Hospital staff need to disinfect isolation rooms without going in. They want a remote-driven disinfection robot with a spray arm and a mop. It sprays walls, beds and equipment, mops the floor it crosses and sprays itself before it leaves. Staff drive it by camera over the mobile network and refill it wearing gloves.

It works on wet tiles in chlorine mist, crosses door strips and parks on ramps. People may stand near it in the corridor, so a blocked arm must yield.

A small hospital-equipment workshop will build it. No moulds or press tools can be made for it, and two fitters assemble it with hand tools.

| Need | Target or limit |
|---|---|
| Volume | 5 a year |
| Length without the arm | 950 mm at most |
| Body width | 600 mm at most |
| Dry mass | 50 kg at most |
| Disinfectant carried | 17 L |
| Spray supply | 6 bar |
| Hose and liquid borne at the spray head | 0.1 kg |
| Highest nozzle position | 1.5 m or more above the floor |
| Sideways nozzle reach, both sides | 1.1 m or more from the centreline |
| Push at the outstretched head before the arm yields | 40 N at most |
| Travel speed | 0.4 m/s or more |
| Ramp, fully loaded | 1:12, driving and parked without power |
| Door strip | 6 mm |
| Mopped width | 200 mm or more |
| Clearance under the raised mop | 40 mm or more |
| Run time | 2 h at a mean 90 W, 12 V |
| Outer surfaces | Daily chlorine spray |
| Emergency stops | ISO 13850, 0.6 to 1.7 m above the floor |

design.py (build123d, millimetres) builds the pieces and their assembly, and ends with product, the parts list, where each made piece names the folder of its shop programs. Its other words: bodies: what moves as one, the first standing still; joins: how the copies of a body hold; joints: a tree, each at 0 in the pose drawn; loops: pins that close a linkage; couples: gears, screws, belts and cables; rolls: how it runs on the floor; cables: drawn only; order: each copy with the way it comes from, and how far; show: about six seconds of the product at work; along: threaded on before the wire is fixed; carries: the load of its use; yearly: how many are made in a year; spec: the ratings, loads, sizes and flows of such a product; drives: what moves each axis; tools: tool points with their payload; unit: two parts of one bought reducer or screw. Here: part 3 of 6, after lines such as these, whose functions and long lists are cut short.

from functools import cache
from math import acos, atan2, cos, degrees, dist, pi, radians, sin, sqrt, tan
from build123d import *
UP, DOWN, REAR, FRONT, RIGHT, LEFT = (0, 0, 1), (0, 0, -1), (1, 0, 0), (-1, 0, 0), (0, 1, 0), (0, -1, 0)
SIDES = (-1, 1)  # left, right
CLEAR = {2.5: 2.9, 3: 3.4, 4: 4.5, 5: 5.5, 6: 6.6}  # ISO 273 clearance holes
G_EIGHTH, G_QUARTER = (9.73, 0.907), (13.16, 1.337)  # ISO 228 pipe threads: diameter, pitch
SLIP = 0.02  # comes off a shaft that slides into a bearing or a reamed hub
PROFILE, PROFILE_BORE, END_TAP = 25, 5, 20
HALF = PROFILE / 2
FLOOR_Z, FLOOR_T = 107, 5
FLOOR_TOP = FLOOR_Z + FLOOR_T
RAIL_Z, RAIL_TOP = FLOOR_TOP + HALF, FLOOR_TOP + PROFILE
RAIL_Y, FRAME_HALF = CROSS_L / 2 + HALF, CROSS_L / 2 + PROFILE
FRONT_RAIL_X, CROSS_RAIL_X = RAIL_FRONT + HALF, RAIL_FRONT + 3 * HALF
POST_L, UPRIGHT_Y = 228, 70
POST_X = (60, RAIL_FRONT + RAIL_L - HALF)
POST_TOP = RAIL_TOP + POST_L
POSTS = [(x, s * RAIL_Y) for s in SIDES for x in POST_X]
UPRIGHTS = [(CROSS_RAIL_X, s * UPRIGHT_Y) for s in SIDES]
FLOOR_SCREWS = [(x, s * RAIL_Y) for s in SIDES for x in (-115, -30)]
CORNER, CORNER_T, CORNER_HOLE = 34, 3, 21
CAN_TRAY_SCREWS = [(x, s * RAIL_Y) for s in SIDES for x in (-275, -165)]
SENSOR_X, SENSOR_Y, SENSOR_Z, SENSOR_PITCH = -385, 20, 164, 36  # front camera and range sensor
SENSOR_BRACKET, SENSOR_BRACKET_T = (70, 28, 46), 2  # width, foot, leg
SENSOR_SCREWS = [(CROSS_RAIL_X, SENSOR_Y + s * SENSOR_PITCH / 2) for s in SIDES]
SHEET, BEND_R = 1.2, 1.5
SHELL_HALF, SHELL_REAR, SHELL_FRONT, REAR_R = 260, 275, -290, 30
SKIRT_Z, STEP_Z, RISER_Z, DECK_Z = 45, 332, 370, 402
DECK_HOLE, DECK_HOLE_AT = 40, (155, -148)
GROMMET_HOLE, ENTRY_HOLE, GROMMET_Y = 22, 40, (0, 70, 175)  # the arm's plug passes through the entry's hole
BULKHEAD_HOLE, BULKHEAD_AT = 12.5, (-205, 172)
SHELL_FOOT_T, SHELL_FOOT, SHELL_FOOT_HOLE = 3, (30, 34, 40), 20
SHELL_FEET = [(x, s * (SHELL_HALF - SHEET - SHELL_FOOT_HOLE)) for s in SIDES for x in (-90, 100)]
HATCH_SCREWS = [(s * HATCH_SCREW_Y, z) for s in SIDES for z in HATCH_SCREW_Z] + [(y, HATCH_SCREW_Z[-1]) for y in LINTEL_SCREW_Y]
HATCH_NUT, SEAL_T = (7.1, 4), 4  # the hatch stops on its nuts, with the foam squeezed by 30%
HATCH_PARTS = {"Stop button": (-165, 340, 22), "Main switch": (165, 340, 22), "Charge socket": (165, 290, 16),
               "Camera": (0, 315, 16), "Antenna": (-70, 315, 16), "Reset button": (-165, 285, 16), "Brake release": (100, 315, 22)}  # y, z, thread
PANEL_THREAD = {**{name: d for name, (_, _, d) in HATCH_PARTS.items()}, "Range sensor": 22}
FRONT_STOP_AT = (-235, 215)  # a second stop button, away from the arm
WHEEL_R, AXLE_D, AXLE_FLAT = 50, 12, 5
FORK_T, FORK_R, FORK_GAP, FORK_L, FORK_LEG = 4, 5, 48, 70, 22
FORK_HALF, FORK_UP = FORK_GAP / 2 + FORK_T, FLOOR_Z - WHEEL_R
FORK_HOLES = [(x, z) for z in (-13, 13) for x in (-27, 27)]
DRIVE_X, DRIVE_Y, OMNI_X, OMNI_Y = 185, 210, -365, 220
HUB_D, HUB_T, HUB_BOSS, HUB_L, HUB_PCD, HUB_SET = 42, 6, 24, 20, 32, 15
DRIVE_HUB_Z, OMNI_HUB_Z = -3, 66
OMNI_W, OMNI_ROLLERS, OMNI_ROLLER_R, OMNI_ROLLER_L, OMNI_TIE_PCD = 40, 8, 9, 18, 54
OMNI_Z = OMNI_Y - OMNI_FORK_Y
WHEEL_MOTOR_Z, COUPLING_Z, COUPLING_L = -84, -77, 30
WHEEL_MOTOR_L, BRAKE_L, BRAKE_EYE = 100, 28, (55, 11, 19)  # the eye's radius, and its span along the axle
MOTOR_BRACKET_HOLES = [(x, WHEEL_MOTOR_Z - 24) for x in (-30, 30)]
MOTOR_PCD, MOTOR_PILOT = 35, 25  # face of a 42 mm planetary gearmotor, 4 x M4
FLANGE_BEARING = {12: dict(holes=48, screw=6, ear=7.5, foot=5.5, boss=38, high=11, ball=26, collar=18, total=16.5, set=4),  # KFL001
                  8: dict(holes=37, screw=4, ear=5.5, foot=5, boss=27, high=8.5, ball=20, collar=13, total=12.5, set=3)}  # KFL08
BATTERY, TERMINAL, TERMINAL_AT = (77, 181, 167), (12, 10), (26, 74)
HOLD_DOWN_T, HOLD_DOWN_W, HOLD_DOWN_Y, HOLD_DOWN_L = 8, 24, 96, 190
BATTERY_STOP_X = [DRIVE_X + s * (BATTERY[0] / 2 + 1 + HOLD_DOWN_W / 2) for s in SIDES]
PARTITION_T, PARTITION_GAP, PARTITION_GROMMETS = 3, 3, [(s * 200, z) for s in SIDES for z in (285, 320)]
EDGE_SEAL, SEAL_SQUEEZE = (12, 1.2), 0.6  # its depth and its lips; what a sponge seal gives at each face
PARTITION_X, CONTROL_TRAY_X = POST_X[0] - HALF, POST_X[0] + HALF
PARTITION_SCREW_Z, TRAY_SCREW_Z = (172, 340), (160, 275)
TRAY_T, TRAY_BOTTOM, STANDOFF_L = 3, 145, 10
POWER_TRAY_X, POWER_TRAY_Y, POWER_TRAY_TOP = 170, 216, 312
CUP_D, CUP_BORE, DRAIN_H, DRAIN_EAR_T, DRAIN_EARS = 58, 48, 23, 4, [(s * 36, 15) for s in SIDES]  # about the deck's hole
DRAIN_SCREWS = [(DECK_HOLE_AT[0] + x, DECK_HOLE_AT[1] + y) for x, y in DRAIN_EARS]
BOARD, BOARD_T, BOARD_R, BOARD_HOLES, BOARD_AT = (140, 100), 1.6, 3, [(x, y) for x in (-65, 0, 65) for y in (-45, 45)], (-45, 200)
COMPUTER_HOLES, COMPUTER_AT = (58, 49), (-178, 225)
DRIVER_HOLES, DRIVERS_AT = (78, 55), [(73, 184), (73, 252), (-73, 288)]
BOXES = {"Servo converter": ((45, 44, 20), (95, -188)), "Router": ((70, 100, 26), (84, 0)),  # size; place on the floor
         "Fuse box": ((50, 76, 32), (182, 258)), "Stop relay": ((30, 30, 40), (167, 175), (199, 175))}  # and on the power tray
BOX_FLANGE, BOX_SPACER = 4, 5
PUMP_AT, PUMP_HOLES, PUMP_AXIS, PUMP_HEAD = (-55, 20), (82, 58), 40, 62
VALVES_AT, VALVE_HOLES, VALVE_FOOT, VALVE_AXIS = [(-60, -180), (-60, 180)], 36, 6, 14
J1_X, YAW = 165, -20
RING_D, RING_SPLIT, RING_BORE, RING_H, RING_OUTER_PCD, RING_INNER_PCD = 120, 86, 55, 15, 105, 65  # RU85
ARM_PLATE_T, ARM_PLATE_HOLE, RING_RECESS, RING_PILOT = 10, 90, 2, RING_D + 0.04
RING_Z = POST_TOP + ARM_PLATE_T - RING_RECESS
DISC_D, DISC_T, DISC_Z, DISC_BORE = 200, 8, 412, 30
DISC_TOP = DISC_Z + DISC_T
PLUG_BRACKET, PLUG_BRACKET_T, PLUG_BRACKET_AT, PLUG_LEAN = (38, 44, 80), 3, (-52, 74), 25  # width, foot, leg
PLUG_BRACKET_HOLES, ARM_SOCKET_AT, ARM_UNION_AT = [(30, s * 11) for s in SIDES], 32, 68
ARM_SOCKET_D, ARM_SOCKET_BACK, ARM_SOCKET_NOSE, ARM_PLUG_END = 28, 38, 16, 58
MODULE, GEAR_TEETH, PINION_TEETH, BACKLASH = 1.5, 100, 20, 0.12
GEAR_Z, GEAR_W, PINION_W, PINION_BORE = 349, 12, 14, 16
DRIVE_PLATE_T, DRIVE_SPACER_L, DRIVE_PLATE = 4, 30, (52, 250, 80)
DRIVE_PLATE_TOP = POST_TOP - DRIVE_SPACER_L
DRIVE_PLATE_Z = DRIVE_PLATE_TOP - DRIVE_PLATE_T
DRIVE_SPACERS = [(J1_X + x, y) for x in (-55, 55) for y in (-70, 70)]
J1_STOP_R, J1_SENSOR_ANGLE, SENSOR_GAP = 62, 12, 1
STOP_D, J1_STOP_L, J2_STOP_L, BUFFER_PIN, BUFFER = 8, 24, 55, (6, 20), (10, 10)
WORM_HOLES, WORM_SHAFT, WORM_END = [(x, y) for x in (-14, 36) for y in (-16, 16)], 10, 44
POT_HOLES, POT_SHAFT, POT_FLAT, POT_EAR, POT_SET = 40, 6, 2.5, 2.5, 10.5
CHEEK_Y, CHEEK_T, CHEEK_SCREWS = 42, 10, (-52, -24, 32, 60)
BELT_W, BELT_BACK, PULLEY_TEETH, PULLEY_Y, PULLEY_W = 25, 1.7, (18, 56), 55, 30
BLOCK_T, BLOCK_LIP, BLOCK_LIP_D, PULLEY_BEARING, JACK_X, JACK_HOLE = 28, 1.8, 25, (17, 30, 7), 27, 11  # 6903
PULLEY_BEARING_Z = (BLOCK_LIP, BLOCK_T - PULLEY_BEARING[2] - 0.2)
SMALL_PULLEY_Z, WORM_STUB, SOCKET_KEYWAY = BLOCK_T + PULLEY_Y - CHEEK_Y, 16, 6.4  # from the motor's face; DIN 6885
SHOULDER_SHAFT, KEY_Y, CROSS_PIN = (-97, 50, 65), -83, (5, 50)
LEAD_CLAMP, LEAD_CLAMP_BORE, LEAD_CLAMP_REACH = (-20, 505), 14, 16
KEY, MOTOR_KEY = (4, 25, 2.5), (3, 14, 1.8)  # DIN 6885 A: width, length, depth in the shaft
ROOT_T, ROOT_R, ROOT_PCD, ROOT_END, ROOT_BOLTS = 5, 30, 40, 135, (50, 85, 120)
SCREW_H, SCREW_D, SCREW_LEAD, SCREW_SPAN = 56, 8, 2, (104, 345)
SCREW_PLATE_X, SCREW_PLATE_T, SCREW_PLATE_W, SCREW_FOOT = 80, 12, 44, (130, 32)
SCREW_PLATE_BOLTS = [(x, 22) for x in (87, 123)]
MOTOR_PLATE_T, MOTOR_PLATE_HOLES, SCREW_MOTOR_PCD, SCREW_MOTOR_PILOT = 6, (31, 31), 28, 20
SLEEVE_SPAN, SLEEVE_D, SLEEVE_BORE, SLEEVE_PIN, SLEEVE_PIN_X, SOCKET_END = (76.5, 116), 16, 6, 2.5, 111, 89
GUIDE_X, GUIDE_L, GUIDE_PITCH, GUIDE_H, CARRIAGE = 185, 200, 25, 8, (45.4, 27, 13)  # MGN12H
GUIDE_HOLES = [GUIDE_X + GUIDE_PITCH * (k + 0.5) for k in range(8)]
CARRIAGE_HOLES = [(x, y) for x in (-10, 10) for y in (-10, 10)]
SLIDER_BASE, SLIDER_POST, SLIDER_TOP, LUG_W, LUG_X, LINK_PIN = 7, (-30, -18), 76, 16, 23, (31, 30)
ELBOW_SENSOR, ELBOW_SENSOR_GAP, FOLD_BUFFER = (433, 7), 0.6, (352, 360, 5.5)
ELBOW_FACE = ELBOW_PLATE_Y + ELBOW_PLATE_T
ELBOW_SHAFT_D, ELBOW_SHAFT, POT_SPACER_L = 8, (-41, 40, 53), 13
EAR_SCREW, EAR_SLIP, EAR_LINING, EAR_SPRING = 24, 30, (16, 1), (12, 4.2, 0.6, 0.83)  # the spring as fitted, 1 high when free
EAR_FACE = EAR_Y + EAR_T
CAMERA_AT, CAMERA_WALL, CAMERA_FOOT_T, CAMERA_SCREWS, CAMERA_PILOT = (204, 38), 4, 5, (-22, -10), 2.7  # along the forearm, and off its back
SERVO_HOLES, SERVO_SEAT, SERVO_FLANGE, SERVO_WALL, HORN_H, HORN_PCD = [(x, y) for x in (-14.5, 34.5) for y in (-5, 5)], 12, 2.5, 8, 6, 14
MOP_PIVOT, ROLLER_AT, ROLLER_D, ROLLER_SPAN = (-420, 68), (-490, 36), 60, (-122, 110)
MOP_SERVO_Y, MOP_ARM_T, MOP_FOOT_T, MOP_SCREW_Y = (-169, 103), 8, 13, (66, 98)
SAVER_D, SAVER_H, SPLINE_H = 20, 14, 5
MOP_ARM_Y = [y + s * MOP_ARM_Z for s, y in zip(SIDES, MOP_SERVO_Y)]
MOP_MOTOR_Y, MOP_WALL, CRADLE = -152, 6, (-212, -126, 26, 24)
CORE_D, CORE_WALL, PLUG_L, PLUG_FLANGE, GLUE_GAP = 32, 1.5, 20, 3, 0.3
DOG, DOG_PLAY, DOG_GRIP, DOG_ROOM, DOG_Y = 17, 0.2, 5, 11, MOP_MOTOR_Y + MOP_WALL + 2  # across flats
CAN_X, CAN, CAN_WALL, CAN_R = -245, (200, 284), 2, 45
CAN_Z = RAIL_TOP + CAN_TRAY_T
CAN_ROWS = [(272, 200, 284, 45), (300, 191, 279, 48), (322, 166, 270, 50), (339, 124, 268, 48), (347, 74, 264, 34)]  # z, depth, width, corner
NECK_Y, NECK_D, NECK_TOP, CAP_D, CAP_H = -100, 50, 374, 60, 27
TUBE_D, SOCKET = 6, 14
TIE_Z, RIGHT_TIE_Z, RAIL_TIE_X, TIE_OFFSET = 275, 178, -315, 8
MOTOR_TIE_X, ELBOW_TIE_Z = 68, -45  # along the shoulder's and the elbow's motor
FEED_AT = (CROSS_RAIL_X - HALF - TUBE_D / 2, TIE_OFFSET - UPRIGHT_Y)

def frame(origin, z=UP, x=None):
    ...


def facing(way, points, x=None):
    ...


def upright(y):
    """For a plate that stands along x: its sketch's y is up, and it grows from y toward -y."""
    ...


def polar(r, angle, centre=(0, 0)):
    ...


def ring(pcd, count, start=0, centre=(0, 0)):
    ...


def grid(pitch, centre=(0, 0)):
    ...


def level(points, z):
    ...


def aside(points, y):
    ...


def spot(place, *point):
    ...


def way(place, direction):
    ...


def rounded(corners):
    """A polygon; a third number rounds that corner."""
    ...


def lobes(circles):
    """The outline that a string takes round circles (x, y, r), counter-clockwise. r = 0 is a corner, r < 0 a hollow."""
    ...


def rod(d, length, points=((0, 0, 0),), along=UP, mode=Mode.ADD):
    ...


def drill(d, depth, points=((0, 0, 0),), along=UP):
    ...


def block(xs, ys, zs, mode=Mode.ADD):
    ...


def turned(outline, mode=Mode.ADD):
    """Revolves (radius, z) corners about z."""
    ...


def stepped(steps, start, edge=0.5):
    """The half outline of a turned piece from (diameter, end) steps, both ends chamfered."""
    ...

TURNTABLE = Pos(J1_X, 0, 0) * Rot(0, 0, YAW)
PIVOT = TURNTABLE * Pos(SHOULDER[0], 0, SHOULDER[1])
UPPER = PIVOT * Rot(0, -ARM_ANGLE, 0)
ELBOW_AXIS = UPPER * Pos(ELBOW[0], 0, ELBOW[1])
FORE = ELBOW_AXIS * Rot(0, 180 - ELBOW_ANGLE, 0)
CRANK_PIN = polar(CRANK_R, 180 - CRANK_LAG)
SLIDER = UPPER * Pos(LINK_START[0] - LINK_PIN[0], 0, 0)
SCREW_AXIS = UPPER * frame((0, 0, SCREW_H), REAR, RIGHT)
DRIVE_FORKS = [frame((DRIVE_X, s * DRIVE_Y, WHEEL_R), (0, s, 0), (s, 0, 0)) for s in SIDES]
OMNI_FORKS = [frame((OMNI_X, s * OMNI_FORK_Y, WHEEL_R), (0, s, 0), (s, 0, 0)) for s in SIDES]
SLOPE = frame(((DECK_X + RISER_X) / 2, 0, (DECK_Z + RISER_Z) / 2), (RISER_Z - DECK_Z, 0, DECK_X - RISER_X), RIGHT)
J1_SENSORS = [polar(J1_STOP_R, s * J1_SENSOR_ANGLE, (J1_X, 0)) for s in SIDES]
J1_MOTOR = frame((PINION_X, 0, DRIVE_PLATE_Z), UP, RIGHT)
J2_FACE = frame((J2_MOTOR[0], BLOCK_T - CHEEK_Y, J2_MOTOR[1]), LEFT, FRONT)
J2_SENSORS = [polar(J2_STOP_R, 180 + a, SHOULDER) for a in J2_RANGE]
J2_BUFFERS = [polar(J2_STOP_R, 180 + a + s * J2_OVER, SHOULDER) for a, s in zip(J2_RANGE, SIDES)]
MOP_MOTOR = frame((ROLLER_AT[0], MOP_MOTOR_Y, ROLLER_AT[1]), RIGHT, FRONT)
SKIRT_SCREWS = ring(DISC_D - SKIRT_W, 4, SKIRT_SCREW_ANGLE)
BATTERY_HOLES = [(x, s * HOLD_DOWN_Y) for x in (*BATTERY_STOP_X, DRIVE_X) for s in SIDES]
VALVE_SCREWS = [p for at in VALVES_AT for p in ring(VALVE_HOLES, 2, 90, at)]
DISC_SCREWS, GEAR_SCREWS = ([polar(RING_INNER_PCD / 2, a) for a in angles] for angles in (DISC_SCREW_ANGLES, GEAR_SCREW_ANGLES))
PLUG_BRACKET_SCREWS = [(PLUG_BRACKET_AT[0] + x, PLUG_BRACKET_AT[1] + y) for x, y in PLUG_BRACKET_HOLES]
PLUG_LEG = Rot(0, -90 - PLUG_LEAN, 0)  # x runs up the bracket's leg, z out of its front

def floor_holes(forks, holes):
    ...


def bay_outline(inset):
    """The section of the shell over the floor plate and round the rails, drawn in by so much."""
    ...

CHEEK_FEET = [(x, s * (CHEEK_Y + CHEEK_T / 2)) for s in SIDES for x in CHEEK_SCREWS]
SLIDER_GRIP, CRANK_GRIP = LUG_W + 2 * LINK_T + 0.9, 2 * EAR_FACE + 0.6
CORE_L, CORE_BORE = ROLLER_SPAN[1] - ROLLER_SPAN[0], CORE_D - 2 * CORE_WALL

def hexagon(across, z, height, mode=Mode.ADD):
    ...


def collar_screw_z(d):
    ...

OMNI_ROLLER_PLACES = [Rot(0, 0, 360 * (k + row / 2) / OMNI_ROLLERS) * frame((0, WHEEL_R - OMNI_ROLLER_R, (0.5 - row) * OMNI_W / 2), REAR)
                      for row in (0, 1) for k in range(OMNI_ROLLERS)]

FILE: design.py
@cache
def make_limit_switch():
    with BuildPart() as part:
        turned(stepped([(6, -28), (8, 0)], -34, 0.3))
    return part.part


@cache
def make_guide_rail():
    with BuildPart() as part:
        block((GUIDE_X, GUIDE_X + GUIDE_L), (-6, 6), (0, GUIDE_H))
        drill(3.5, GUIDE_H, [(x, 0, 0) for x in GUIDE_HOLES])
        drill(6, 4.5, [(x, 0, GUIDE_H) for x in GUIDE_HOLES], DOWN)
    return part.part


@cache
def make_carriage():
    length, width, high = CARRIAGE
    with BuildPart() as part:
        block((-length / 2, length / 2), (-width / 2, width / 2), (3, high))
        block((-length, length), (-6, 6), (0, GUIDE_H), Mode.SUBTRACT)
        drill(3, 4, level(CARRIAGE_HOLES, high), DOWN)
    return part.part


@cache
def make_guide_stop():
    """Its shank is pressed into a screw hole of the rail."""
    with BuildPart() as part:
        turned(stepped([(6.3, 0), (12, 4)], -4))
    return part.part


@cache
def make_fold_buffer():
    """Its foot grips the profile's slot; z = 0 is the profile's face."""
    start, end, high = FOLD_BUFFER
    half = [(10, high), (10, 0), (3.4, 0), (3.4, -2), (6, -2), (6, -3.5), (3, -6)]
    with BuildPart() as part:
        extrude(Plane.YZ.offset(start) * rounded(half + [(-y, z) for y, z in half[::-1]]), end - start, dir=REAR)
    return part.part


@cache
def make_lead_nut():
    with BuildPart() as part:
        turned(stepped([(10.2, 0), (22, 3.5)], -11.5, 0.3))
        drill(SCREW_D, 15, [(0, 0, -11.5)])
        drill(CLEAR[3], 3.5, level(ring(16, 2, 90), 0))
    return part.part


@cache
def make_lead_screw():
    with BuildPart() as part:
        turned(stepped([(SCREW_D - SLIP, SLEEVE_SPAN[1] + 0.5), (SCREW_D, SCREW_SPAN[1])], SCREW_SPAN[0]))
        drill(SLEEVE_PIN, SCREW_D, [(0, -SCREW_D / 2, SLEEVE_PIN_X)], RIGHT)
    return part.part


@cache
def make_servo():
    """z = 0 is the top of the case."""
    with BuildPart() as part:
        extrude(rounded([(-10, -10, 2), (30, -10, 2), (30, 10, 2), (-10, 10, 2)]), -38)
        block((-17.5, 37.5), (-9, 9), (-SERVO_SEAT, SERVO_FLANGE - SERVO_SEAT))
        drill(4.3, SERVO_FLANGE, level(SERVO_HOLES, -SERVO_SEAT))
        drill(6, 8, along=DOWN)
    return part.part


@cache
def make_servo_horn():
    with BuildPart() as part:
        turned(stepped([(6, 1), (9, 2), (20, HORN_H)], -8, 0.3))
        drill(3, 4, level(ring(HORN_PCD, 4, 45), 2))
    return part.part


@cache
def make_servo_spline():
    with BuildPart() as part:
        turned(stepped([(6, SPLINE_H)], -8, 0.3))
        drill(3, 8, [(0, 0, SPLINE_H)], DOWN)
    return part.part


@cache
def make_servo_saver():
    """A cam in a spring ring, in place of the horn: the mop rides over a bump or a knock, and comes back."""
    with BuildPart() as part:
        turned(stepped([(SAVER_D - 3, 3), (SAVER_D, SAVER_H)], 1))
        drill(6, SPLINE_H)
        drill(CLEAR[3], SAVER_H)
        drill(6.5, SAVER_H, [(0, 0, SPLINE_H + 2)])
        drill(3, 6, level(ring(HORN_PCD, 4, 45), SAVER_H), DOWN)
    return part.part


@cache
def make_mop_sleeve():
    """Three cords of microfibre, laid as a rope."""
    with BuildSketch() as section:
        with BuildLine():
            for a in (0, 120, 240):
                ThreePointArc(polar(ROLLER_D / 2 - 4.5, a - 60), polar(ROLLER_D / 2, a), polar(ROLLER_D / 2 - 4.5, a + 60))
        make_face()
    with BuildPart() as part:
        add(Solid.extrude_linear_with_rotation(section.face(), (0, 0, 0), (0, 0, CORE_L), -600))
        drill(CORE_D - 0.5, CORE_L)
    return part.part


def can_body(wall):
    depth, width = CAN
    with BuildPart() as part:
        with BuildSketch(Plane.XY.offset(wall)):
            RectangleRounded(depth - 2 * wall, width - 2 * wall, CAN_R - wall)
        extrude(amount=CAN_ROWS[0][0] - wall)
        fillet(part.edges().group_by(Axis.Z)[0], 25 - wall)
        for k, (z, deep, wide, r) in enumerate(CAN_ROWS):
            with BuildSketch(Plane.XY.offset(z - wall * k / 4)):
                RectangleRounded(deep - 2 * wall, wide - 2 * wall, r - wall)
        loft()
    return part.part


@cache
def make_can():
    top = CAN_ROWS[-1][0]
    with BuildPart() as part:
        add(can_body(0))
        for z, deep, start, end in ((318, 130, -64, 132), (348, 76, -64, 129), (375, 44, -62, 124), (392, 34, -58, 118), (399, 20, -50, 110)):  # the handle
            with BuildSketch(Plane.XY.offset(z)):
                with Locations((0, (start + end) / 2)):
                    RectangleRounded(deep, end - start, 0.45 * deep)
        loft()
        with BuildSketch(Plane.YZ):
            with Locations((18, top + 17)):
                SlotOverall(112, 30)
        extrude(amount=CAN[0] / 2, both=True, mode=Mode.SUBTRACT)
        rod(NECK_D, NECK_TOP - top + 8, [(0, NECK_Y, top - 8)])
        add(can_body(CAN_WALL), mode=Mode.SUBTRACT)
        drill(NECK_D - 7, 50, [(0, NECK_Y, NECK_TOP)], DOWN)
    return part.part


@cache
def make_cap():
    """z = 0 lies on the neck."""
    with BuildPart() as part:
        turned([(0, 4), (CAP_D / 2 - 1, 4, 4), (CAP_D / 2, 4 - CAP_H), (NECK_D / 2, 4 - CAP_H), (NECK_D / 2, 0), (0, 0)])
        rod(24, 8)
        drill(G_QUARTER[0], 8)
        drill(1.5, 4, [(0, 17, 0)])  # vent
    return part.part


CAP_BRANCH = frame((0, 0, 22), (cos(radians(35)), 0, sin(radians(35))))
CAP_MOUTHS = [CAP_BRANCH * Pos(0, 0, 48), Pos(0, 0, 36)]


@cache
def collet(bore):
    """The release ring of a push-in socket; its sleeve lies under z = 0."""
    with BuildPart() as part:
        turned(stepped([(bore + 2, 0), (14, 4)], -4, 0.3))
        drill(bore, 8, [(0, 0, -4)])
    return part.part


@cache
def make_cap_fitting():
    """The hose leaves by the branch; the top port is blanked."""
    with BuildPart() as part:
        turned(stepped([(G_QUARTER[0], 0), (22, 26), (15, 36)], -8, 1))
        rod(15, 48, [spot(CAP_BRANCH, 0, 0, 0)], way(CAP_BRANCH, UP))
        drill(8, SOCKET, [(0, 0, -8)])
        drill(5, 24)
        drill(5, 48, [spot(CAP_BRANCH, 0, 0, 0)], way(CAP_BRANCH, UP))
        drill(8, SOCKET, [spot(CAP_BRANCH, 0, 0, 48)], way(CAP_BRANCH, DOWN))
        for mouth in CAP_MOUTHS:
            drill(10, 4, [spot(mouth, 0, 0, 0)], way(mouth, DOWN))
    return part.part


@cache
def make_strainer():
    with BuildPart() as part:
        turned(stepped([(24, 0), (13, SOCKET)], -16, 1))
        drill(8, SOCKET)
        drill(5, 10, along=DOWN)
        for a in (0, 60, 120):
            drill(3, 24, [(*polar(-12, a), -8)], (*polar(1, a), 0))
    return part.part


@cache
def make_mist_nozzle():
    """Push-in for 6 mm tube; z = 0 is the end of the tube."""
    with BuildPart() as part:
        turned([(0, -SOCKET), (7, -SOCKET, 1), (7, -2), (6, 0), (6, 8), (7, 10), (7, 20, 1), (4, 20), (4, 25), (2, 28), (0, 28)])
        drill(TUBE_D, SOCKET, along=DOWN)
        drill(TUBE_D + 2, 4, [(0, 0, -SOCKET)])
        drill(3, 24)
        drill(0.5, 28)
    return part.part


@cache
def make_tee():
    """Push-in on the run, along z, and on the branch, along x."""
    with BuildPart() as part:
        rod(10, 2 * SOCKET + 8, [(0, 0, -SOCKET - 4)])
        rod(9.6, SOCKET + 4, along=REAR)
        for along in (UP, DOWN, REAR):
            drill(TUBE_D, SOCKET, [tuple(4 * v for v in along)], along)
        drill(4, 8, [(0, 0, -4)])
        drill(3.8, 4, along=REAR)
    return part.part


@cache
def stud_fitting(run, branch):
    """G1/8 to 6 mm push-in, straight on (run), to the side (branch) or both; with neither it is a plug."""
    with BuildPart() as part:
        rod(G_EIGHTH[0], 5.5, along=DOWN)
        hexagon(13, 0, 3)
        if run or branch:
            rod(12, 30 if run else 18)
            drill(4, 22, [(0, 0, -6)])
        if run:
            drill(TUBE_D, SOCKET, [(0, 0, 30)], DOWN)
        if branch:
            rod(11.6, SOCKET + 2, [(4, 0, 11)], REAR)
            drill(3.8, 6, [(0, 0, 11)], REAR)
            drill(TUBE_D, SOCKET, [(6, 0, 11)], REAR)
    return part.part


@cache
def make_bulkhead():
    with BuildPart() as part:
        rod(12, 22, along=DOWN)
        hexagon(17, 0, 4)
        rod(12, 14)
        drill(4, 36, [(0, 0, -22)])
        drill(TUBE_D, SOCKET, [(0, 0, 14)], DOWN)
        drill(TUBE_D, SOCKET, [(0, 0, -22)])
    return part.part


STEM_TIP = (14, 0, 56)


@cache
def make_nozzle_stem():
    with BuildPart() as part:
        with BuildLine() as path:
            FilletPolyline((0, 0, 0), (0, 0, 20), (STEM_TIP[0], 0, 36), (STEM_TIP[0], 0, 46), radius=12)
        with BuildSketch():
            Circle(4)
            Circle(2, mode=Mode.SUBTRACT)
        sweep(path=path.wire())
        turned(stepped([(G_EIGHTH[0], 0), (13, 5)], -5.5))
        drill(4, 11, [(0, 0, -6)])
        rod(9.5, 10, [(STEM_TIP[0], 0, 46)])
        drill(3, 8, [(STEM_TIP[0], 0, 46)])
        drill(0.5, 10, [STEM_TIP], DOWN)
    return part.part


def hose(start, points, end):
    """6 x 4 tube between two sockets, bent round the points; each place lies on its socket's floor and points out of it."""
    corners = [Vector(p) for p in (start.position, spot(start, 0, 0, 3 * SOCKET), *points, spot(end, 0, 0, 3 * SOCKET), end.position)]
    with BuildPart() as part:
        with BuildLine() as path:
            last = corners[0]
            for a, b, c in zip(corners, corners[1:], corners[2:]):
                leg = 0.48 * min((b - a).length, (c - b).length)
                before, after = b - (b - a).normalized() * leg, b + (c - b).normalized() * leg
                Line(last, before)
                TangentArc(before, after, tangent=b - a)
                last = after
            Line(last, corners[-1])
        with BuildSketch(Plane(start)):
            Circle(TUBE_D / 2)
            Circle(TUBE_D / 2 - 1, mode=Mode.SUBTRACT)
        sweep(path=path.wire())
    return part.part


FLIP = Rot(180, 0, 0)
FRONT_TEE = frame((-480, 0, 436), (0.4, -0.3, 0.87), (0, 0.87, 0.3))
SELF_NOZZLES = [frame((-328, -80, 553), (0.75, -0.45, -0.35)), frame((-334, 104, 548), (0.8, -0.5, -0.3)), frame((-139, 150, 501), (0.85, -0.15, 0.45))]
VALVES = [frame((x, y, FLOOR_TOP), UP, FRONT) for x, y in VALVES_AT]
VALVE_OUTLETS = [v * frame((24, 0, VALVE_AXIS), REAR, UP) for v in VALVES]
PUMP = Pos(*PUMP_AT, FLOOR_TOP)
PUMP_OUTLET = PUMP * frame((42, -70, PUMP_AXIS), REAR, UP)
BULKHEAD = Pos(*BULKHEAD_AT, STEP_Z)


@cache
def make_left_spray_tube():
    return hose(FRONT_TEE * Pos(0, 0, 4), [(-415, -48, 528)], SELF_NOZZLES[0] * FLIP)


@cache
def make_right_spray_tube():
    return hose(FRONT_TEE * frame((4, 0, 0), REAR), [(-490, 120, 495), (-455, 160, 572)], SELF_NOZZLES[1] * FLIP)


@cache
def make_rear_spray_tube():
    return hose(BULKHEAD, [(-198, 166, 440)], SELF_NOZZLES[2] * FLIP)


@cache
def make_feed_tube():
    beside, low = -FRAME_HALF - TUBE_D / 2, RAIL_Z - TIE_OFFSET
    down_the_post = [(-470, 0, 365), (*FEED_AT, TIE_Z + 42), (*FEED_AT, TIE_Z - 42)]
    along_the_rail = [(-412, -72, 150), (-418, -108, low), (-418, beside, low), (-240, beside, low), (-190, VALVES_AT[0][1], FLOOR_TOP + VALVE_AXIS - 3)]
    return hose(FRONT_TEE * FLIP * Pos(0, 0, 4), down_the_post + along_the_rail, VALVE_OUTLETS[0] * Pos(0, 0, 30 - SOCKET))


@cache
def make_tie(with_tube=True):
    """Round a 25 mm section, and a 6 mm tube on its -x face."""
    tube = (-HALF - TUBE_D / 2, TIE_OFFSET)
    with BuildPart() as part:
        for grow, mode in ((1, Mode.ADD), (0.02, Mode.SUBTRACT)):
            corners = [(x * HALF, y * HALF, grow) for x, y in ((-1, -1), (1, -1), (1, 1), (-1, 1))]
            extrude(lobes(corners + [(*tube, TUBE_D / 2 + grow)] * with_tube), 1.8, both=True, mode=mode)
    return part.part


@cache
def make_motor_tie(d, leads):
    """Round a motor's can, and the leads (diameter, angle) that lie along it."""
    with BuildPart() as part:
        for grow, mode in ((1, Mode.ADD), (0.02, Mode.SUBTRACT)):
            extrude(lobes([(0, 0, d / 2 + grow)] + [(*polar((d + lead) / 2, a), lead / 2 + grow) for lead, a in leads]), 1.8, both=True, mode=mode)
    return part.part


LEAD_CLAMP_EYE = (-LEAD_CLAMP_REACH, 0, LEAD_CLAMP_BORE / 2 + 2)


@cache
def make_lead_clamp():
    """z = 0 is the face that it is screwed to; the leads run along y."""
    with BuildPart() as part:
        block((-LEAD_CLAMP_REACH, 5), (-5, 5), (0, 2))
        rod(LEAD_CLAMP_BORE + 4, 10, [spot(Pos(0, -5, 0), *LEAD_CLAMP_EYE)], RIGHT)
        drill(LEAD_CLAMP_BORE, 10, [spot(Pos(0, -5, 0), *LEAD_CLAMP_EYE)], RIGHT)
        drill(CLEAR[3], 2)
    return part.part

@cache
def make_arm_socket():
    """z = 0 is the bracket's front; its back ends in a cable clamp."""
    d = ARM_SOCKET_D
    with BuildPart() as part:
        turned(stepped([(d - 1, 8 - ARM_SOCKET_BACK), (d - 4, -12), (d, 0), (d + 8, 3), (d, ARM_SOCKET_NOSE)], -ARM_SOCKET_BACK))
    return part.part


@cache
def make_arm_plug():
    """Its ring screws onto the socket; its back ends in a cable clamp."""
    d = ARM_SOCKET_D
    with BuildPart() as part:
        turned(stepped([(d + 8, 24), (d - 2, ARM_PLUG_END - 10), (d, ARM_PLUG_END)], 5))
        drill(d, ARM_SOCKET_NOSE)
    return part.part


@cache
def make_grommet(panel, lanes=((0, 0, 16),), hole=GROMMET_HOLE):
    r = hole / 2
    with BuildPart() as part:
        turned([(0, 2), (r + 2, 2, 1), (r + 2, 0), (r, 0), (r, -panel), (r + 0.8, -panel), (r - 0.5, -panel - 3), (0, -panel - 3)])
        for x, y, d in lanes:
            drill(d, panel + 5, [(x, y, 2)], DOWN)
    return part.part


@cache
def make_partition_seal():
    """A channel that grips the partition's edge, and presses on floor, rails, sides and deck. One lip is cut away at the posts."""
    depth, lip = EDGE_SEAL
    with BuildPart() as part:
        extrude(Plane.XY.offset(-lip) * bay_outline(-SEAL_SQUEEZE), PARTITION_T + 2 * lip, dir=UP)
        extrude(Plane.XY.offset(-lip) * bay_outline(depth - SEAL_SQUEEZE), PARTITION_T + 2 * lip, dir=UP, mode=Mode.SUBTRACT)
        extrude(bay_outline(PARTITION_GAP + SEAL_SQUEEZE), PARTITION_T, dir=UP, mode=Mode.SUBTRACT)
        for s in SIDES:
            block((s * (RAIL_Y - HALF), s * FRAME_HALF), (FLOOR_TOP, POST_TOP), (PARTITION_T, PARTITION_T + lip), Mode.SUBTRACT)
    return part.part


@cache
def make_pump():
    with BuildPart() as part:
        with BuildSketch():
            RectangleRounded(PUMP_HOLES[0] + 16, PUMP_HOLES[1] + 16, 8)
        extrude(amount=6)
        block((-20, 20), (-30, 30), (6, 20))
        rod(56, 105, [(0, -45, PUMP_AXIS)], RIGHT)
        with BuildSketch(Plane.XZ.offset(45)):
            with Locations((0, PUMP_AXIS)):
                RectangleRounded(PUMP_HEAD, PUMP_HEAD, 10)
        extrude(amount=50)
        bypass = Pos(0, -70, PUMP_AXIS + PUMP_HEAD / 2)  # a sprung poppet from the outlet back to the inlet, with its setting screw
        extrude(bypass * lobes([(s * 12, 0, 11) for s in SIDES]), 10)
        for d, high in ((18, 26), (6, 34)):
            rod(d, high, [spot(bypass, 0, 0, 0)])
        rod(18, 84, [(-42, -70, PUMP_AXIS)], REAR)
        drill(6, 84, [(-42, -70, PUMP_AXIS)], REAR)
        drill(8, SOCKET, [(-42, -70, PUMP_AXIS)], REAR)
        drill(G_EIGHTH[0], 8, [(42, -70, PUMP_AXIS)], FRONT)
        drill(CLEAR[4], 6, level(grid(PUMP_HOLES), 0))
    return part.part


@cache
def make_valve():
    with BuildPart() as part:
        block((-8, 8), (-24, 24), (0, VALVE_FOOT))
        block((-14, 14), (-12, 12), (0, 26))
        rod(17, 48, [(-24, 0, VALVE_AXIS)], REAR)
        block((-14, 14), (-13, 13), (28, 58))
        rod(14, 62)
        drill(4, 48, [(-24, 0, VALVE_AXIS)], REAR)
        drill(TUBE_D, SOCKET, [(-24, 0, VALVE_AXIS)], REAR)
        drill(G_EIGHTH[0], 8, [(24, 0, VALVE_AXIS)], FRONT)
        drill(4, VALVE_FOOT, level(ring(VALVE_HOLES, 2, 90), 0))
    return part.part


TERMINALS = [(TERMINAL_AT[0], s * TERMINAL_AT[1]) for s in SIDES]  # minus and plus, toward the hatch


@cache
def make_battery():
    depth, width, high = BATTERY
    with BuildPart() as part:
        block((-depth / 2, depth / 2), (-width / 2, width / 2), (0, high))
        fillet(part.edges().filter_by(Axis.Z), 4)
        with Locations(level(TERMINALS, high)):
            Box(TERMINAL[0], *TERMINAL, align=(Align.CENTER, Align.CENTER, Align.MIN))
        drill(5, TERMINAL[1], level(TERMINALS, high))
    return part.part


@cache
def terminal_cover(fuse=0):
    """Insulates a battery terminal; the lead's lug lies under a sunken screw. fuse: the length that the fuse takes."""
    side, high = TERMINAL
    with BuildPart() as part:
        extrude(rounded([(-11, -11 - fuse, 3), (11, -11 - fuse, 3), (11, 11, 3), (-11, 11, 3)]), 22)
        block((-side / 2, side / 2), (-side / 2, side / 2), (0, high), Mode.SUBTRACT)
        drill(CLEAR[5], 22)
        drill(10, 22, [(0, 0, high + 2)])
    return part.part


@cache
def make_socket_cap():
    with BuildPart() as part:
        turned(stepped([(25, 10)], 0, 1))
        drill(20, 8)
    return part.part


@cache
def flanged_box(name):
    x, y, z = BOXES[name][0]
    with BuildPart() as part:
        block((-x / 2, x / 2), (-y / 2, y / 2), (0, z))
        fillet(part.edges().filter_by(Axis.Z), 3)
        block((-7, 7), (-y / 2 - 12, y / 2 + 12), (0, BOX_FLANGE))
        drill(CLEAR[4], BOX_FLANGE, level(ring(y + 12, 2, 90), 0))
    return part.part


@cache
def make_motor_driver():
    with BuildPart() as part:
        block((-42.25, 42.25), (-31, 31), (0, BOARD_T))
        block((-42, -32), (-21, 21), (BOARD_T, 15))  # screw terminals
        block((32, 41), (-8, 8), (BOARD_T, 11))  # signal plug
        rod(10, 13, [(-22, s * 8, BOARD_T) for s in SIDES])
        with Locations((4, 0, BOARD_T + 1)), GridLocations(11, 12, 2, 4):
            Box(8, 7, 2)
        drill(3.2, BOARD_T, level(grid(DRIVER_HOLES), 0))
    return part.part


@cache
def make_computer():
    with BuildPart() as part:
        block((-32.5, 52.5), (-28, 28), (0, BOARD_T))
        block((34, 54), (-26, 26), (BOARD_T, 17))  # USB and Ethernet
        block((-25, 25), (22, 27), (BOARD_T, 10))  # header
        block((-10, 5), (-5, 10), (BOARD_T, 9))
        drill(2.7, BOARD_T, level(grid(COMPUTER_HOLES), 0))
    return part.part


@cache
def panel_part(name):
    """z = 0 is the panel's outer face."""
    d = PANEL_THREAD[name]
    head = {"Stop button": [(29, 6), (18, 16), (40, 30)], "Main switch": [(34, 6), (26, 24)], "Charge socket": [(21, 8)],
            "Camera": [(28, 18), (14, 22)], "Antenna": [(46, 14)], "Reset button": [(21, 3), (14, 6)], "Range sensor": [(27, 10)],
            "Brake release": [(34, 6), (24, 24)]}[name]
    with BuildPart() as part:
        turned(stepped([(d - 3, -12), (d, 0), *head], -d - 2, 2))
        if name == "Brake release":
            extrude(Plane.XY.offset(14) * lobes([(0, 0, 9), (0, -60, 6)]), 8)  # its lever
    return part.part


# ---------------------------------------------------------------- where every copy stands

def on(place, places):
    return [place * p for p in places]


def each(places, offsets):
    return [a * b for a in places for b in offsets]


def radial(z, r):
    """A set screw that comes from +y, its top r from the axis."""
    return frame((0, r, z), RIGHT)


def across(x, z, y):
    """A bolt along y whose head lies at y."""
    return frame((x, y, z), (0, 1 if y > 0 else -1, 0))


BIG, SMALL = FLANGE_BEARING[AXLE_D], FLANGE_BEARING[ELBOW_SHAFT_D]
FORKS = DRIVE_FORKS + OMNI_FORKS
FORK_FACES = [Pos(0, 0, FORK_HALF), Rot(0, 180, 0) * Pos(0, 0, FORK_HALF)]
HUBS = each(DRIVE_FORKS, [Pos(0, 0, DRIVE_HUB_Z)]) + each(OMNI_FORKS, [Pos(0, 0, OMNI_HUB_Z)])
CORNERS = [frame((CROSS_RAIL_X, s * (UPRIGHT_Y + HALF), RAIL_TOP), UP, (0, s, 0)) for s in SIDES] + [
    frame((CROSS_RAIL_X, s * (UPRIGHT_Y - HALF), POST_TOP), DOWN, (0, -s, 0)) for s in SIDES]
CORNER_SEATS = [Pos(CORNER_HOLE, 0, 0), frame((0, 0, CORNER_HOLE), REAR, UP)]
REAR_FACE = frame((SHELL_REAR, 0, 0), REAR, RIGHT)
HATCH = REAR_FACE * Pos(0, 0, HATCH_NUT[1] - SHEET)
FRONT_STOP = Pos(*FRONT_STOP_AT, STEP_Z)
FRONT_CAMERA, RANGE_SENSOR = facing(FRONT, [(SENSOR_X, SENSOR_Y + s * SENSOR_PITCH / 2, SENSOR_Z) for s in SIDES], RIGHT)
CAMERA_BRACKET = FORE * Pos(CAMERA_AT[0], 0, 0)
ARM_CAMERA = CAMERA_BRACKET * frame((0, 0, CAMERA_AT[1]), REAR, RIGHT)
PANEL_UNITS = [*[(name, HATCH * Pos(y, z, SHEET), SHEET) for name, (y, z, _) in HATCH_PARTS.items()], ("Stop button", FRONT_STOP, SHEET),  # with the panel's thickness
               ("Camera", FRONT_CAMERA, SENSOR_BRACKET_T), ("Range sensor", RANGE_SENSOR, SENSOR_BRACKET_T), ("Camera", ARM_CAMERA, CAMERA_WALL)]
CONTROL_TRAY = frame((CONTROL_TRAY_X, 0, 0), REAR, RIGHT)
BOXES_AT = {**{name: [Pos(*BOXES[name][1], FLOOR_TOP + BOX_SPACER)] for name in ("Servo converter", "Router")},
            **{name: facing(REAR, [(POWER_TRAY_X + TRAY_T, *p) for p in BOXES[name][1:]], RIGHT) for name in ("Fuse box", "Stop relay")}}
BOX_SCREWS = [place * Pos(*p, BOX_FLANGE) for name, places in BOXES_AT.items() for place in places for p in ring(BOXES[name][0][1] + 12, 2, 90)]
CONTROLLER = CONTROL_TRAY * Pos(*BOARD_AT, STANDOFF_L)
COMPUTER = CONTROL_TRAY * Pos(*COMPUTER_AT, STANDOFF_L) * Rot(0, 0, -90)
DRIVERS = [CONTROL_TRAY * Pos(*at, STANDOFF_L) * Rot(0, 0, 180) for at in DRIVERS_AT]
BOARD_POSTS = on(CONTROLLER, [Pos(*p) for p in BOARD_HOLES]) + each(DRIVERS, [Pos(*p) for p in grid(DRIVER_HOLES)])
COMPUTER_POSTS = on(COMPUTER, [Pos(*p) for p in grid(COMPUTER_HOLES)])
PARTITION = frame((PARTITION_X - PARTITION_T, 0, 0), REAR, RIGHT)
PANEL_SEATS = (facing(FRONT, [(PARTITION_X, s * RAIL_Y, z) for s in SIDES for z in PARTITION_SCREW_Z], UP)  # partition, control tray, power tray
               + facing(REAR, [(CONTROL_TRAY_X, s * RAIL_Y, z) for s in SIDES for z in TRAY_SCREW_Z], UP) + facing(RIGHT, [(POST_X[1], FRAME_HALF, z) for z in TRAY_SCREW_Z], UP))
BATTERY_TOP = Pos(DRIVE_X, 0, FLOOR_TOP + BATTERY[2])
TERMINAL_COVERS = on(BATTERY_TOP, [Pos(*p) for p in TERMINALS])
DECK_GROMMETS = on(SLOPE, [Pos(y, 0, 0) for y in GROMMET_Y])
ARM_PLATE_TOP = POST_TOP + ARM_PLATE_T
PINION = J1_MOTOR * Pos(0, 0, GEAR_Z - 1 - DRIVE_PLATE_Z) * Rot(0, 0, -90 - GEAR_TEETH / PINION_TEETH * YAW + 180 / PINION_TEETH)
GEAR = TURNTABLE * Pos(0, 0, GEAR_Z)
DRAIN_CUP = Pos(*DECK_HOLE_AT, ARM_PLATE_TOP)
PLUG_BRACKET_FOOT = TURNTABLE * Pos(*PLUG_BRACKET_AT, DISC_TOP)
ARM_SOCKET, ARM_UNION = on(PLUG_BRACKET_FOOT * PLUG_LEG, [Pos(up, 0, 0) for up in (ARM_SOCKET_AT, ARM_UNION_AT)])
SHOULDER_BEARINGS = [PIVOT * frame((0, s * CHEEK_Y, 0), (0, -s, 0), (-s, 0, 0)) for s in SIDES]
SHOULDER_INSERTS = each(SHOULDER_BEARINGS, [Rot(0, 0, 180)])
SHOULDER_AXLE = UPPER * frame((0, 0, 0), RIGHT, FRONT)
BIG_PULLEY = UPPER * upright(-PULLEY_Y)
PULLEY_BLOCK = TURNTABLE * J2_FACE
PULLEY_SHAFT = PULLEY_BLOCK * Rot(0, 0, 180)
SMALL_PULLEY = PULLEY_SHAFT * Pos(0, 0, SMALL_PULLEY_Z)
RIGHT_CHEEK_FACE = CHEEK_Y + CHEEK_T
CLAMP = TURNTABLE * frame((LEAD_CLAMP[0], RIGHT_CHEEK_FACE, LEAD_CLAMP[1]), RIGHT, REAR)
SHOULDER_CAN = PULLEY_BLOCK * frame((MOTOR_TIE_X, 0, -19), REAR, RIGHT)  # x points down, y to the left
SHOULDER_LEADS, ELBOW_LEADS = ((6, 250), (7, 270)), ((6, 180),)
ELBOW_BEARINGS = [ELBOW_AXIS * frame((0, s * ELBOW_FACE, 0), (0, s, 0), (-s, 0, 0)) for s in SIDES]
ELBOW_AXLE = FORE * frame((0, 0, 0), RIGHT, DOWN)
POTS = [Pos(J1_X, 0, DRIVE_PLATE_TOP), PIVOT * frame((0, RIGHT_CHEEK_FACE, 0), RIGHT, UP), ELBOW_AXIS * frame((0, ELBOW_FACE + POT_SPACER_L, 0), RIGHT, UP)]
# The first rotor's set screw looks toward the hatch, between the gear's screws.
POT_ROTORS = [TURNTABLE * Pos(0, 0, DRIVE_PLATE_TOP) * Rot(0, 0, -45), SHOULDER_AXLE * Pos(0, 0, RIGHT_CHEEK_FACE), ELBOW_AXLE * Pos(0, 0, ELBOW_FACE + POT_SPACER_L)]
POT_EARS = [Pos(*p, POT_EAR) for p in ring(POT_HOLES, 2)]
ROOT_FACE = HALF + ROOT_T
J1_STOP = GEAR * Pos(-J1_STOP_R, 0, GEAR_W - J1_STOP_L)
LIMIT_SWITCHES = facing(UP, level(J1_SENSORS, J1_STOP.position.Z - SENSOR_GAP)) + on(TURNTABLE, facing(LEFT, aside(J2_SENSORS, J2_STOP_L - ROOT_FACE + SENSOR_GAP)))
LIMIT_SWITCHES += on(UPPER, facing(LEFT, aside([ELBOW_SENSOR], EAR_FACE + ELBOW_SENSOR_GAP)))
BUFFERS = [Pos(J1_X + J1_STOP_R, 0, DRIVE_PLATE_TOP)] + on(TURNTABLE, facing(LEFT, aside(J2_BUFFERS, CHEEK_Y)))
SCREW_SEAT = SCREW_AXIS * Pos(0, 0, SCREW_PLATE_X)
SCREW_MOTOR = SCREW_SEAT * Pos(0, 0, -MOTOR_PLATE_T)
LEAD_NUT = SLIDER * frame((SLIDER_POST[1], 0, SCREW_H), REAR, RIGHT)
SLIDER_PIN = SLIDER * frame((LINK_PIN[0], -SLIDER_GRIP / 2, LINK_PIN[1]), RIGHT, UP)
CRANK = FORE * frame((CRANK_PIN[0], -EAR_FACE, CRANK_PIN[1]), RIGHT, UP)
EAR_STACKS = on(FORE, [across(EAR_SCREW, 0, s * EAR_FACE) for s in SIDES])
ARM_BOLTS = ring(ROOT_PCD, 4, 45) + [(x, 0) for x in ROOT_BOLTS]
ROLLER = frame((ROLLER_AT[0], ROLLER_SPAN[0], ROLLER_AT[1]), RIGHT, FRONT)
DRIVE_DOG = MOP_MOTOR * Pos(0, 0, DOG_Y - MOP_MOTOR_Y)
ROLLER_PIN = frame((ROLLER_AT[0], MOP_ARM_Y[1] + MOP_ARM_T, ROLLER_AT[1]), RIGHT)
ROLLER_END = ROLLER * Pos(0, 0, CORE_L + PLUG_FLANGE)
HORN_HOLES = ring(HORN_PCD, 4, 45)
CAP = Pos(CAN_X, NECK_Y, CAN_Z + NECK_TOP)
CAP_FITTING = CAP * Pos(0, 0, 8)
DIP_L = 368

AT = {
    # frame
    "Side rail": [Pos(0, s * RAIL_Y, RAIL_Z) for s in SIDES],
    "Front rail": [frame((FRONT_RAIL_X, 0, RAIL_Z), UP, RIGHT)],
    "Cross rail": facing(UP, [(CROSS_RAIL_X, 0, z) for z in (RAIL_Z, POST_TOP + HALF)], RIGHT),
    "Post": facing(FRONT, level(POSTS + UPRIGHTS, RAIL_TOP), UP),
    "Rail screw": [across(x, RAIL_Z, s * FRAME_HALF) for s in SIDES for x in (FRONT_RAIL_X, CROSS_RAIL_X)] + facing(UP, level(UPRIGHTS, POST_TOP + PROFILE)),
    "Post screw": facing(DOWN, level(POSTS + UPRIGHTS, FLOOR_Z)),
    "Floor screw": facing(DOWN, level(FLOOR_SCREWS, FLOOR_Z)),
    "Rail slot nut": facing(DOWN, level(FLOOR_SCREWS + floor_holes(OMNI_FORKS, FORK_HOLES[:2]), FLOOR_TOP), REAR) + facing(UP, level(CAN_TRAY_SCREWS, RAIL_TOP), REAR),
    "Mop slot nut": facing(DOWN, [(FRONT_RAIL_X, s * y, FLOOR_TOP) for s in SIDES for y in MOP_SCREW_Y], RIGHT),
    "Corner bracket": CORNERS,
    "Corner screw": each(CORNERS, each(CORNER_SEATS, [Pos(0, 0, CORNER_T)])),
    "Corner slot nut": each(CORNERS, CORNER_SEATS),
    "Post slot nut": PANEL_SEATS,
    "Panel screw": each(PANEL_SEATS[:4], [Pos(0, 0, PARTITION_T)]) + each(PANEL_SEATS[4:], [Pos(0, 0, TRAY_T)]),
    "Can tray screw": facing(UP, level(CAN_TRAY_SCREWS, CAN_Z)),
    "Sensor slot nut": facing(UP, level(SENSOR_SCREWS, RAIL_TOP), RIGHT),
    "Sensor bracket screw": facing(UP, level(SENSOR_SCREWS, RAIL_TOP + SENSOR_BRACKET_T)),
    # shell
    "Shell foot": [Pos(x, y, FLOOR_TOP) * Rot(0, 0, 180 * (y < 0)) for x, y in SHELL_FEET],
    "Shell nut": facing(UP, level(SHELL_FEET, FLOOR_TOP + SHELL_FOOT_T)),
    "Shell screw": facing(DOWN, level(SHELL_FEET, FLOOR_Z)),
    "Hatch nut": on(REAR_FACE, [Pos(*p, -SHEET) for p in HATCH_SCREWS]),
    "Hatch screw": on(HATCH, [Pos(*p, SHEET) for p in HATCH_SCREWS]),
    **{name: [place for unit, place, _ in PANEL_UNITS if unit == name] for name in PANEL_THREAD},
    **{f"Panel nut M{d}": [place * Pos(0, 0, -t) * FLIP for unit, place, t in PANEL_UNITS if PANEL_THREAD[unit] == d] for d in (16, 22)},
    "Partition grommet": on(PARTITION, [Pos(*p, PARTITION_T) for p in PARTITION_GROMMETS]),
    # wheels: left and right drive wheel, then left and right omni wheel
    "Fork leg": each(FORKS, FORK_FACES),
    "Fork screw": each(FORKS, facing(RIGHT, aside(FORK_HOLES, FORK_T - FORK_UP))),
    "Motor bracket screw": each(DRIVE_FORKS, facing(RIGHT, aside(MOTOR_BRACKET_HOLES, FORK_T - FORK_UP))),
    "Fork nut": facing(UP, level(floor_holes(DRIVE_FORKS, FORK_HOLES) + floor_holes(OMNI_FORKS, FORK_HOLES[2:]) + floor_holes(DRIVE_FORKS, MOTOR_BRACKET_HOLES), FLOOR_TOP)),
    "Flange bearing": each(FORKS, FORK_FACES) + SHOULDER_BEARINGS,
    "Bearing insert": each(FORKS, FORK_FACES) + SHOULDER_INSERTS,
    "Bearing set screw": each(each(FORKS, FORK_FACES) + SHOULDER_INSERTS, [radial(collar_screw_z(AXLE_D), (AXLE_D - SLIP) / 2 + 4)]),
    "Bearing screw": each(each(FORKS, FORK_FACES) + SHOULDER_BEARINGS, [Pos(*p, BIG["foot"]) for p in ring(BIG["holes"], 2)]),
    "Bearing nut": each(each(FORKS, FORK_FACES), facing(DOWN, level(ring(BIG["holes"], 2), -FORK_T), RIGHT)),
    "Wheel hub": HUBS,
    "Hub set screw": each(HUBS, [radial(-HUB_SET, AXLE_FLAT + 6)]),
    "Drive wheel": HUBS[:2],
    "Drive wheel screw": each(HUBS[:2], [Pos(*p, 6) for p in ring(HUB_PCD, 3, 30)]),
    "Drive axle": DRIVE_FORKS,
    "Motor bracket": DRIVE_FORKS,
    "Wheel motor": each(DRIVE_FORKS, [Pos(0, 0, WHEEL_MOTOR_Z)]),
    "Wheel brake": [frame(spot(fork, 0, 0, WHEEL_MOTOR_Z - WHEEL_MOTOR_L + 4), way(fork, UP), REAR) for fork in DRIVE_FORKS],
    "Wheel motor screw": each(DRIVE_FORKS, [Pos(*p, WHEEL_MOTOR_Z + FORK_T) for p in ring(MOTOR_PCD, 4, 45)]),
    "Wheel coupling": each(DRIVE_FORKS, [Pos(0, 0, COUPLING_Z)]),
    "Coupling set screw": each(DRIVE_FORKS, [Rot(0, 0, turn) * radial(COUPLING_Z + z, r + 6) for z, turn, r in (
        (6, 0, 3.5), (6, -90, 4), (COUPLING_L - 6, 0, AXLE_FLAT), (COUPLING_L - 6, -90, (AXLE_D - SLIP) / 2))]),
    "Omni axle": OMNI_FORKS,
    "Omni wheel": each(OMNI_FORKS, [Pos(0, 0, OMNI_Z)]),
    "Omni roller": each(OMNI_FORKS, on(Pos(0, 0, OMNI_Z), OMNI_ROLLER_PLACES)),
    "Omni wheel screw": each(HUBS[2:], [Pos(*p, 19) for p in ring(HUB_PCD, 3, 30)]),
    "Axle washer": each(OMNI_FORKS, [Pos(0, 0, OMNI_Z + OMNI_W / 2)]),
    "Axle screw": each(OMNI_FORKS, [Pos(0, 0, OMNI_Z + OMNI_W / 2 + 1.6)]),
    # inside
    "Battery bar": [Pos(x, 0, FLOOR_TOP) for x in BATTERY_STOP_X] + [BATTERY_TOP],
    "Battery stop screw": facing(UP, level(BATTERY_HOLES[:4], FLOOR_TOP + HOLD_DOWN_T)),
    "Terminal screw": each(TERMINAL_COVERS, [Pos(0, 0, TERMINAL[1] + 2)]),
    "Battery rod": [Pos(DRIVE_X, s * HOLD_DOWN_Y, FLOOR_Z + HOLD_DOWN_L) for s in SIDES],
    "Battery nut": [Pos(DRIVE_X, s * HOLD_DOWN_Y, FLOOR_TOP + BATTERY[2] + HOLD_DOWN_T) for s in SIDES],
    "Board standoff": each(BOARD_POSTS, [Pos(0, 0, -STANDOFF_L)]),
    "Board screw": each(BOARD_POSTS, [Pos(0, 0, BOARD_T)]),
    "Computer standoff": each(COMPUTER_POSTS, [Pos(0, 0, -STANDOFF_L)]),
    "Computer screw": each(COMPUTER_POSTS, [Pos(0, 0, BOARD_T)]),
    "Motor driver": DRIVERS,
    **BOXES_AT,
    "Box spacer": each(BOX_SCREWS[:4], [Pos(0, 0, -BOX_FLANGE - BOX_SPACER)]),
    "Floor box screw": BOX_SCREWS[:4],
    "Box screw": BOX_SCREWS[4:],
    "Drain cup screw": facing(UP, level(DRAIN_SCREWS, ARM_PLATE_TOP + DRAIN_EAR_T)),
    "Pump screw": on(PUMP, [Pos(*p, 6) for p in grid(PUMP_HOLES)]),
    "Valve": VALVES,
    "Valve screw": facing(DOWN, level(VALVE_SCREWS, FLOOR_Z)),
    "Stud tee": [VALVE_OUTLETS[0], PUMP_OUTLET],
    # J1
    "Arm plate screw": facing(UP, level(POSTS, ARM_PLATE_TOP)),
    "Ring screw": facing(UP, level(ring(RING_OUTER_PCD, 8, 22.5, (J1_X, 0)), RING_Z + RING_H - 5.5)),
    "Gear screw": on(GEAR, facing(DOWN, level(GEAR_SCREWS, 0))),
    "Disc screw": on(TURNTABLE, facing(UP, level(DISC_SCREWS, DISC_TOP))),
    "Plug bracket screw": on(TURNTABLE, facing(UP, level(PLUG_BRACKET_SCREWS, DISC_TOP + PLUG_BRACKET_T))),
    "Skirt screw": on(TURNTABLE, facing(UP, level(SKIRT_SCREWS, DISC_TOP))),
    "Drive spacer": facing(UP, level(DRIVE_SPACERS, DRIVE_PLATE_TOP)),
    "Drive plate screw": facing(DOWN, level(DRIVE_SPACERS, DRIVE_PLATE_Z)),
    "Turntable motor screw": on(J1_MOTOR, [Pos(*p, DRIVE_PLATE_T) for p in WORM_HOLES]),
    "Buffer pin": each(BUFFERS, [Pos(0, 0, BUFFER[1] - BUFFER_PIN[1])]),
    "Buffer": BUFFERS,
    "Limit switch": LIMIT_SWITCHES,
    "Limit switch nut": facing(DOWN, level(J1_SENSORS, DRIVE_PLATE_Z)) + on(TURNTABLE, facing(RIGHT, aside(J2_SENSORS, RIGHT_CHEEK_FACE))) + on(UPPER, facing(RIGHT, aside([ELBOW_SENSOR], ELBOW_FACE))),
    "Potentiometer": POTS,
    "Potentiometer rotor": POT_ROTORS,
    "Pot set screw": [p * radial(POT_SET, r + 3) for p, r in zip(POT_ROTORS, ((POT_SHAFT - SLIP) / 2, POT_FLAT, POT_FLAT))],
    "Pot screw": each(POTS[:2], POT_EARS),
    # J2
    "Cheek screw": on(TURNTABLE, facing(DOWN, level(CHEEK_FEET, DISC_Z))),
    "Shoulder motor washer": on(PULLEY_BLOCK, [Pos(*p, BLOCK_T + CHEEK_T) for p in WORM_HOLES]),
    "Shoulder motor screw": on(PULLEY_BLOCK, [Pos(*p, BLOCK_T + CHEEK_T + 0.8) for p in WORM_HOLES]),
    **{f"Pulley bearing {name} ring": on(PULLEY_BLOCK, [Pos(0, 0, z) for z in PULLEY_BEARING_Z]) for name in ("inner", "outer")},
    "Key": [UPPER * frame((0, KEY_Y, AXLE_D / 2 - KEY[2]), UP, RIGHT), SMALL_PULLEY * frame((0, AXLE_D / 2 - KEY[2], PULLEY_W / 2), RIGHT, UP)],
    "Root plate": on(UPPER, [upright(-HALF), upright(ROOT_FACE)]),
    "Root bolt": on(UPPER, [across(x, z, ROOT_FACE) for x, z in ARM_BOLTS]),
    "Root nut": on(UPPER, [across(x, z, -ROOT_FACE) for x, z in ARM_BOLTS]),
    # J3
    "Screw plate bolt": on(UPPER, [across(x, z, ROOT_FACE) for x, z in SCREW_PLATE_BOLTS]),
    "Screw plate nut": on(UPPER, [across(x, z, -ROOT_FACE) for x, z in SCREW_PLATE_BOLTS]),
    "Elbow motor screw": on(SCREW_SEAT, [Pos(*p, -0.1) for p in ring(SCREW_MOTOR_PCD, 4)]),
    "Motor plate screw": on(SCREW_MOTOR, facing(DOWN, level(grid(MOTOR_PLATE_HOLES), 0))),
    "Guide screw": on(UPPER, [Pos(GUIDE_HOLES[k], 0, HALF + GUIDE_H - 4.5) for k in (1, 3, 4, 6)]),
    "Guide slot nut": on(UPPER, [Pos(GUIDE_HOLES[k], 0, HALF) for k in (1, 3, 4, 6)]),

    "Guide stop": on(UPPER, [Pos(GUIDE_HOLES[k], 0, HALF + GUIDE_H) for k in (0, -1)]),
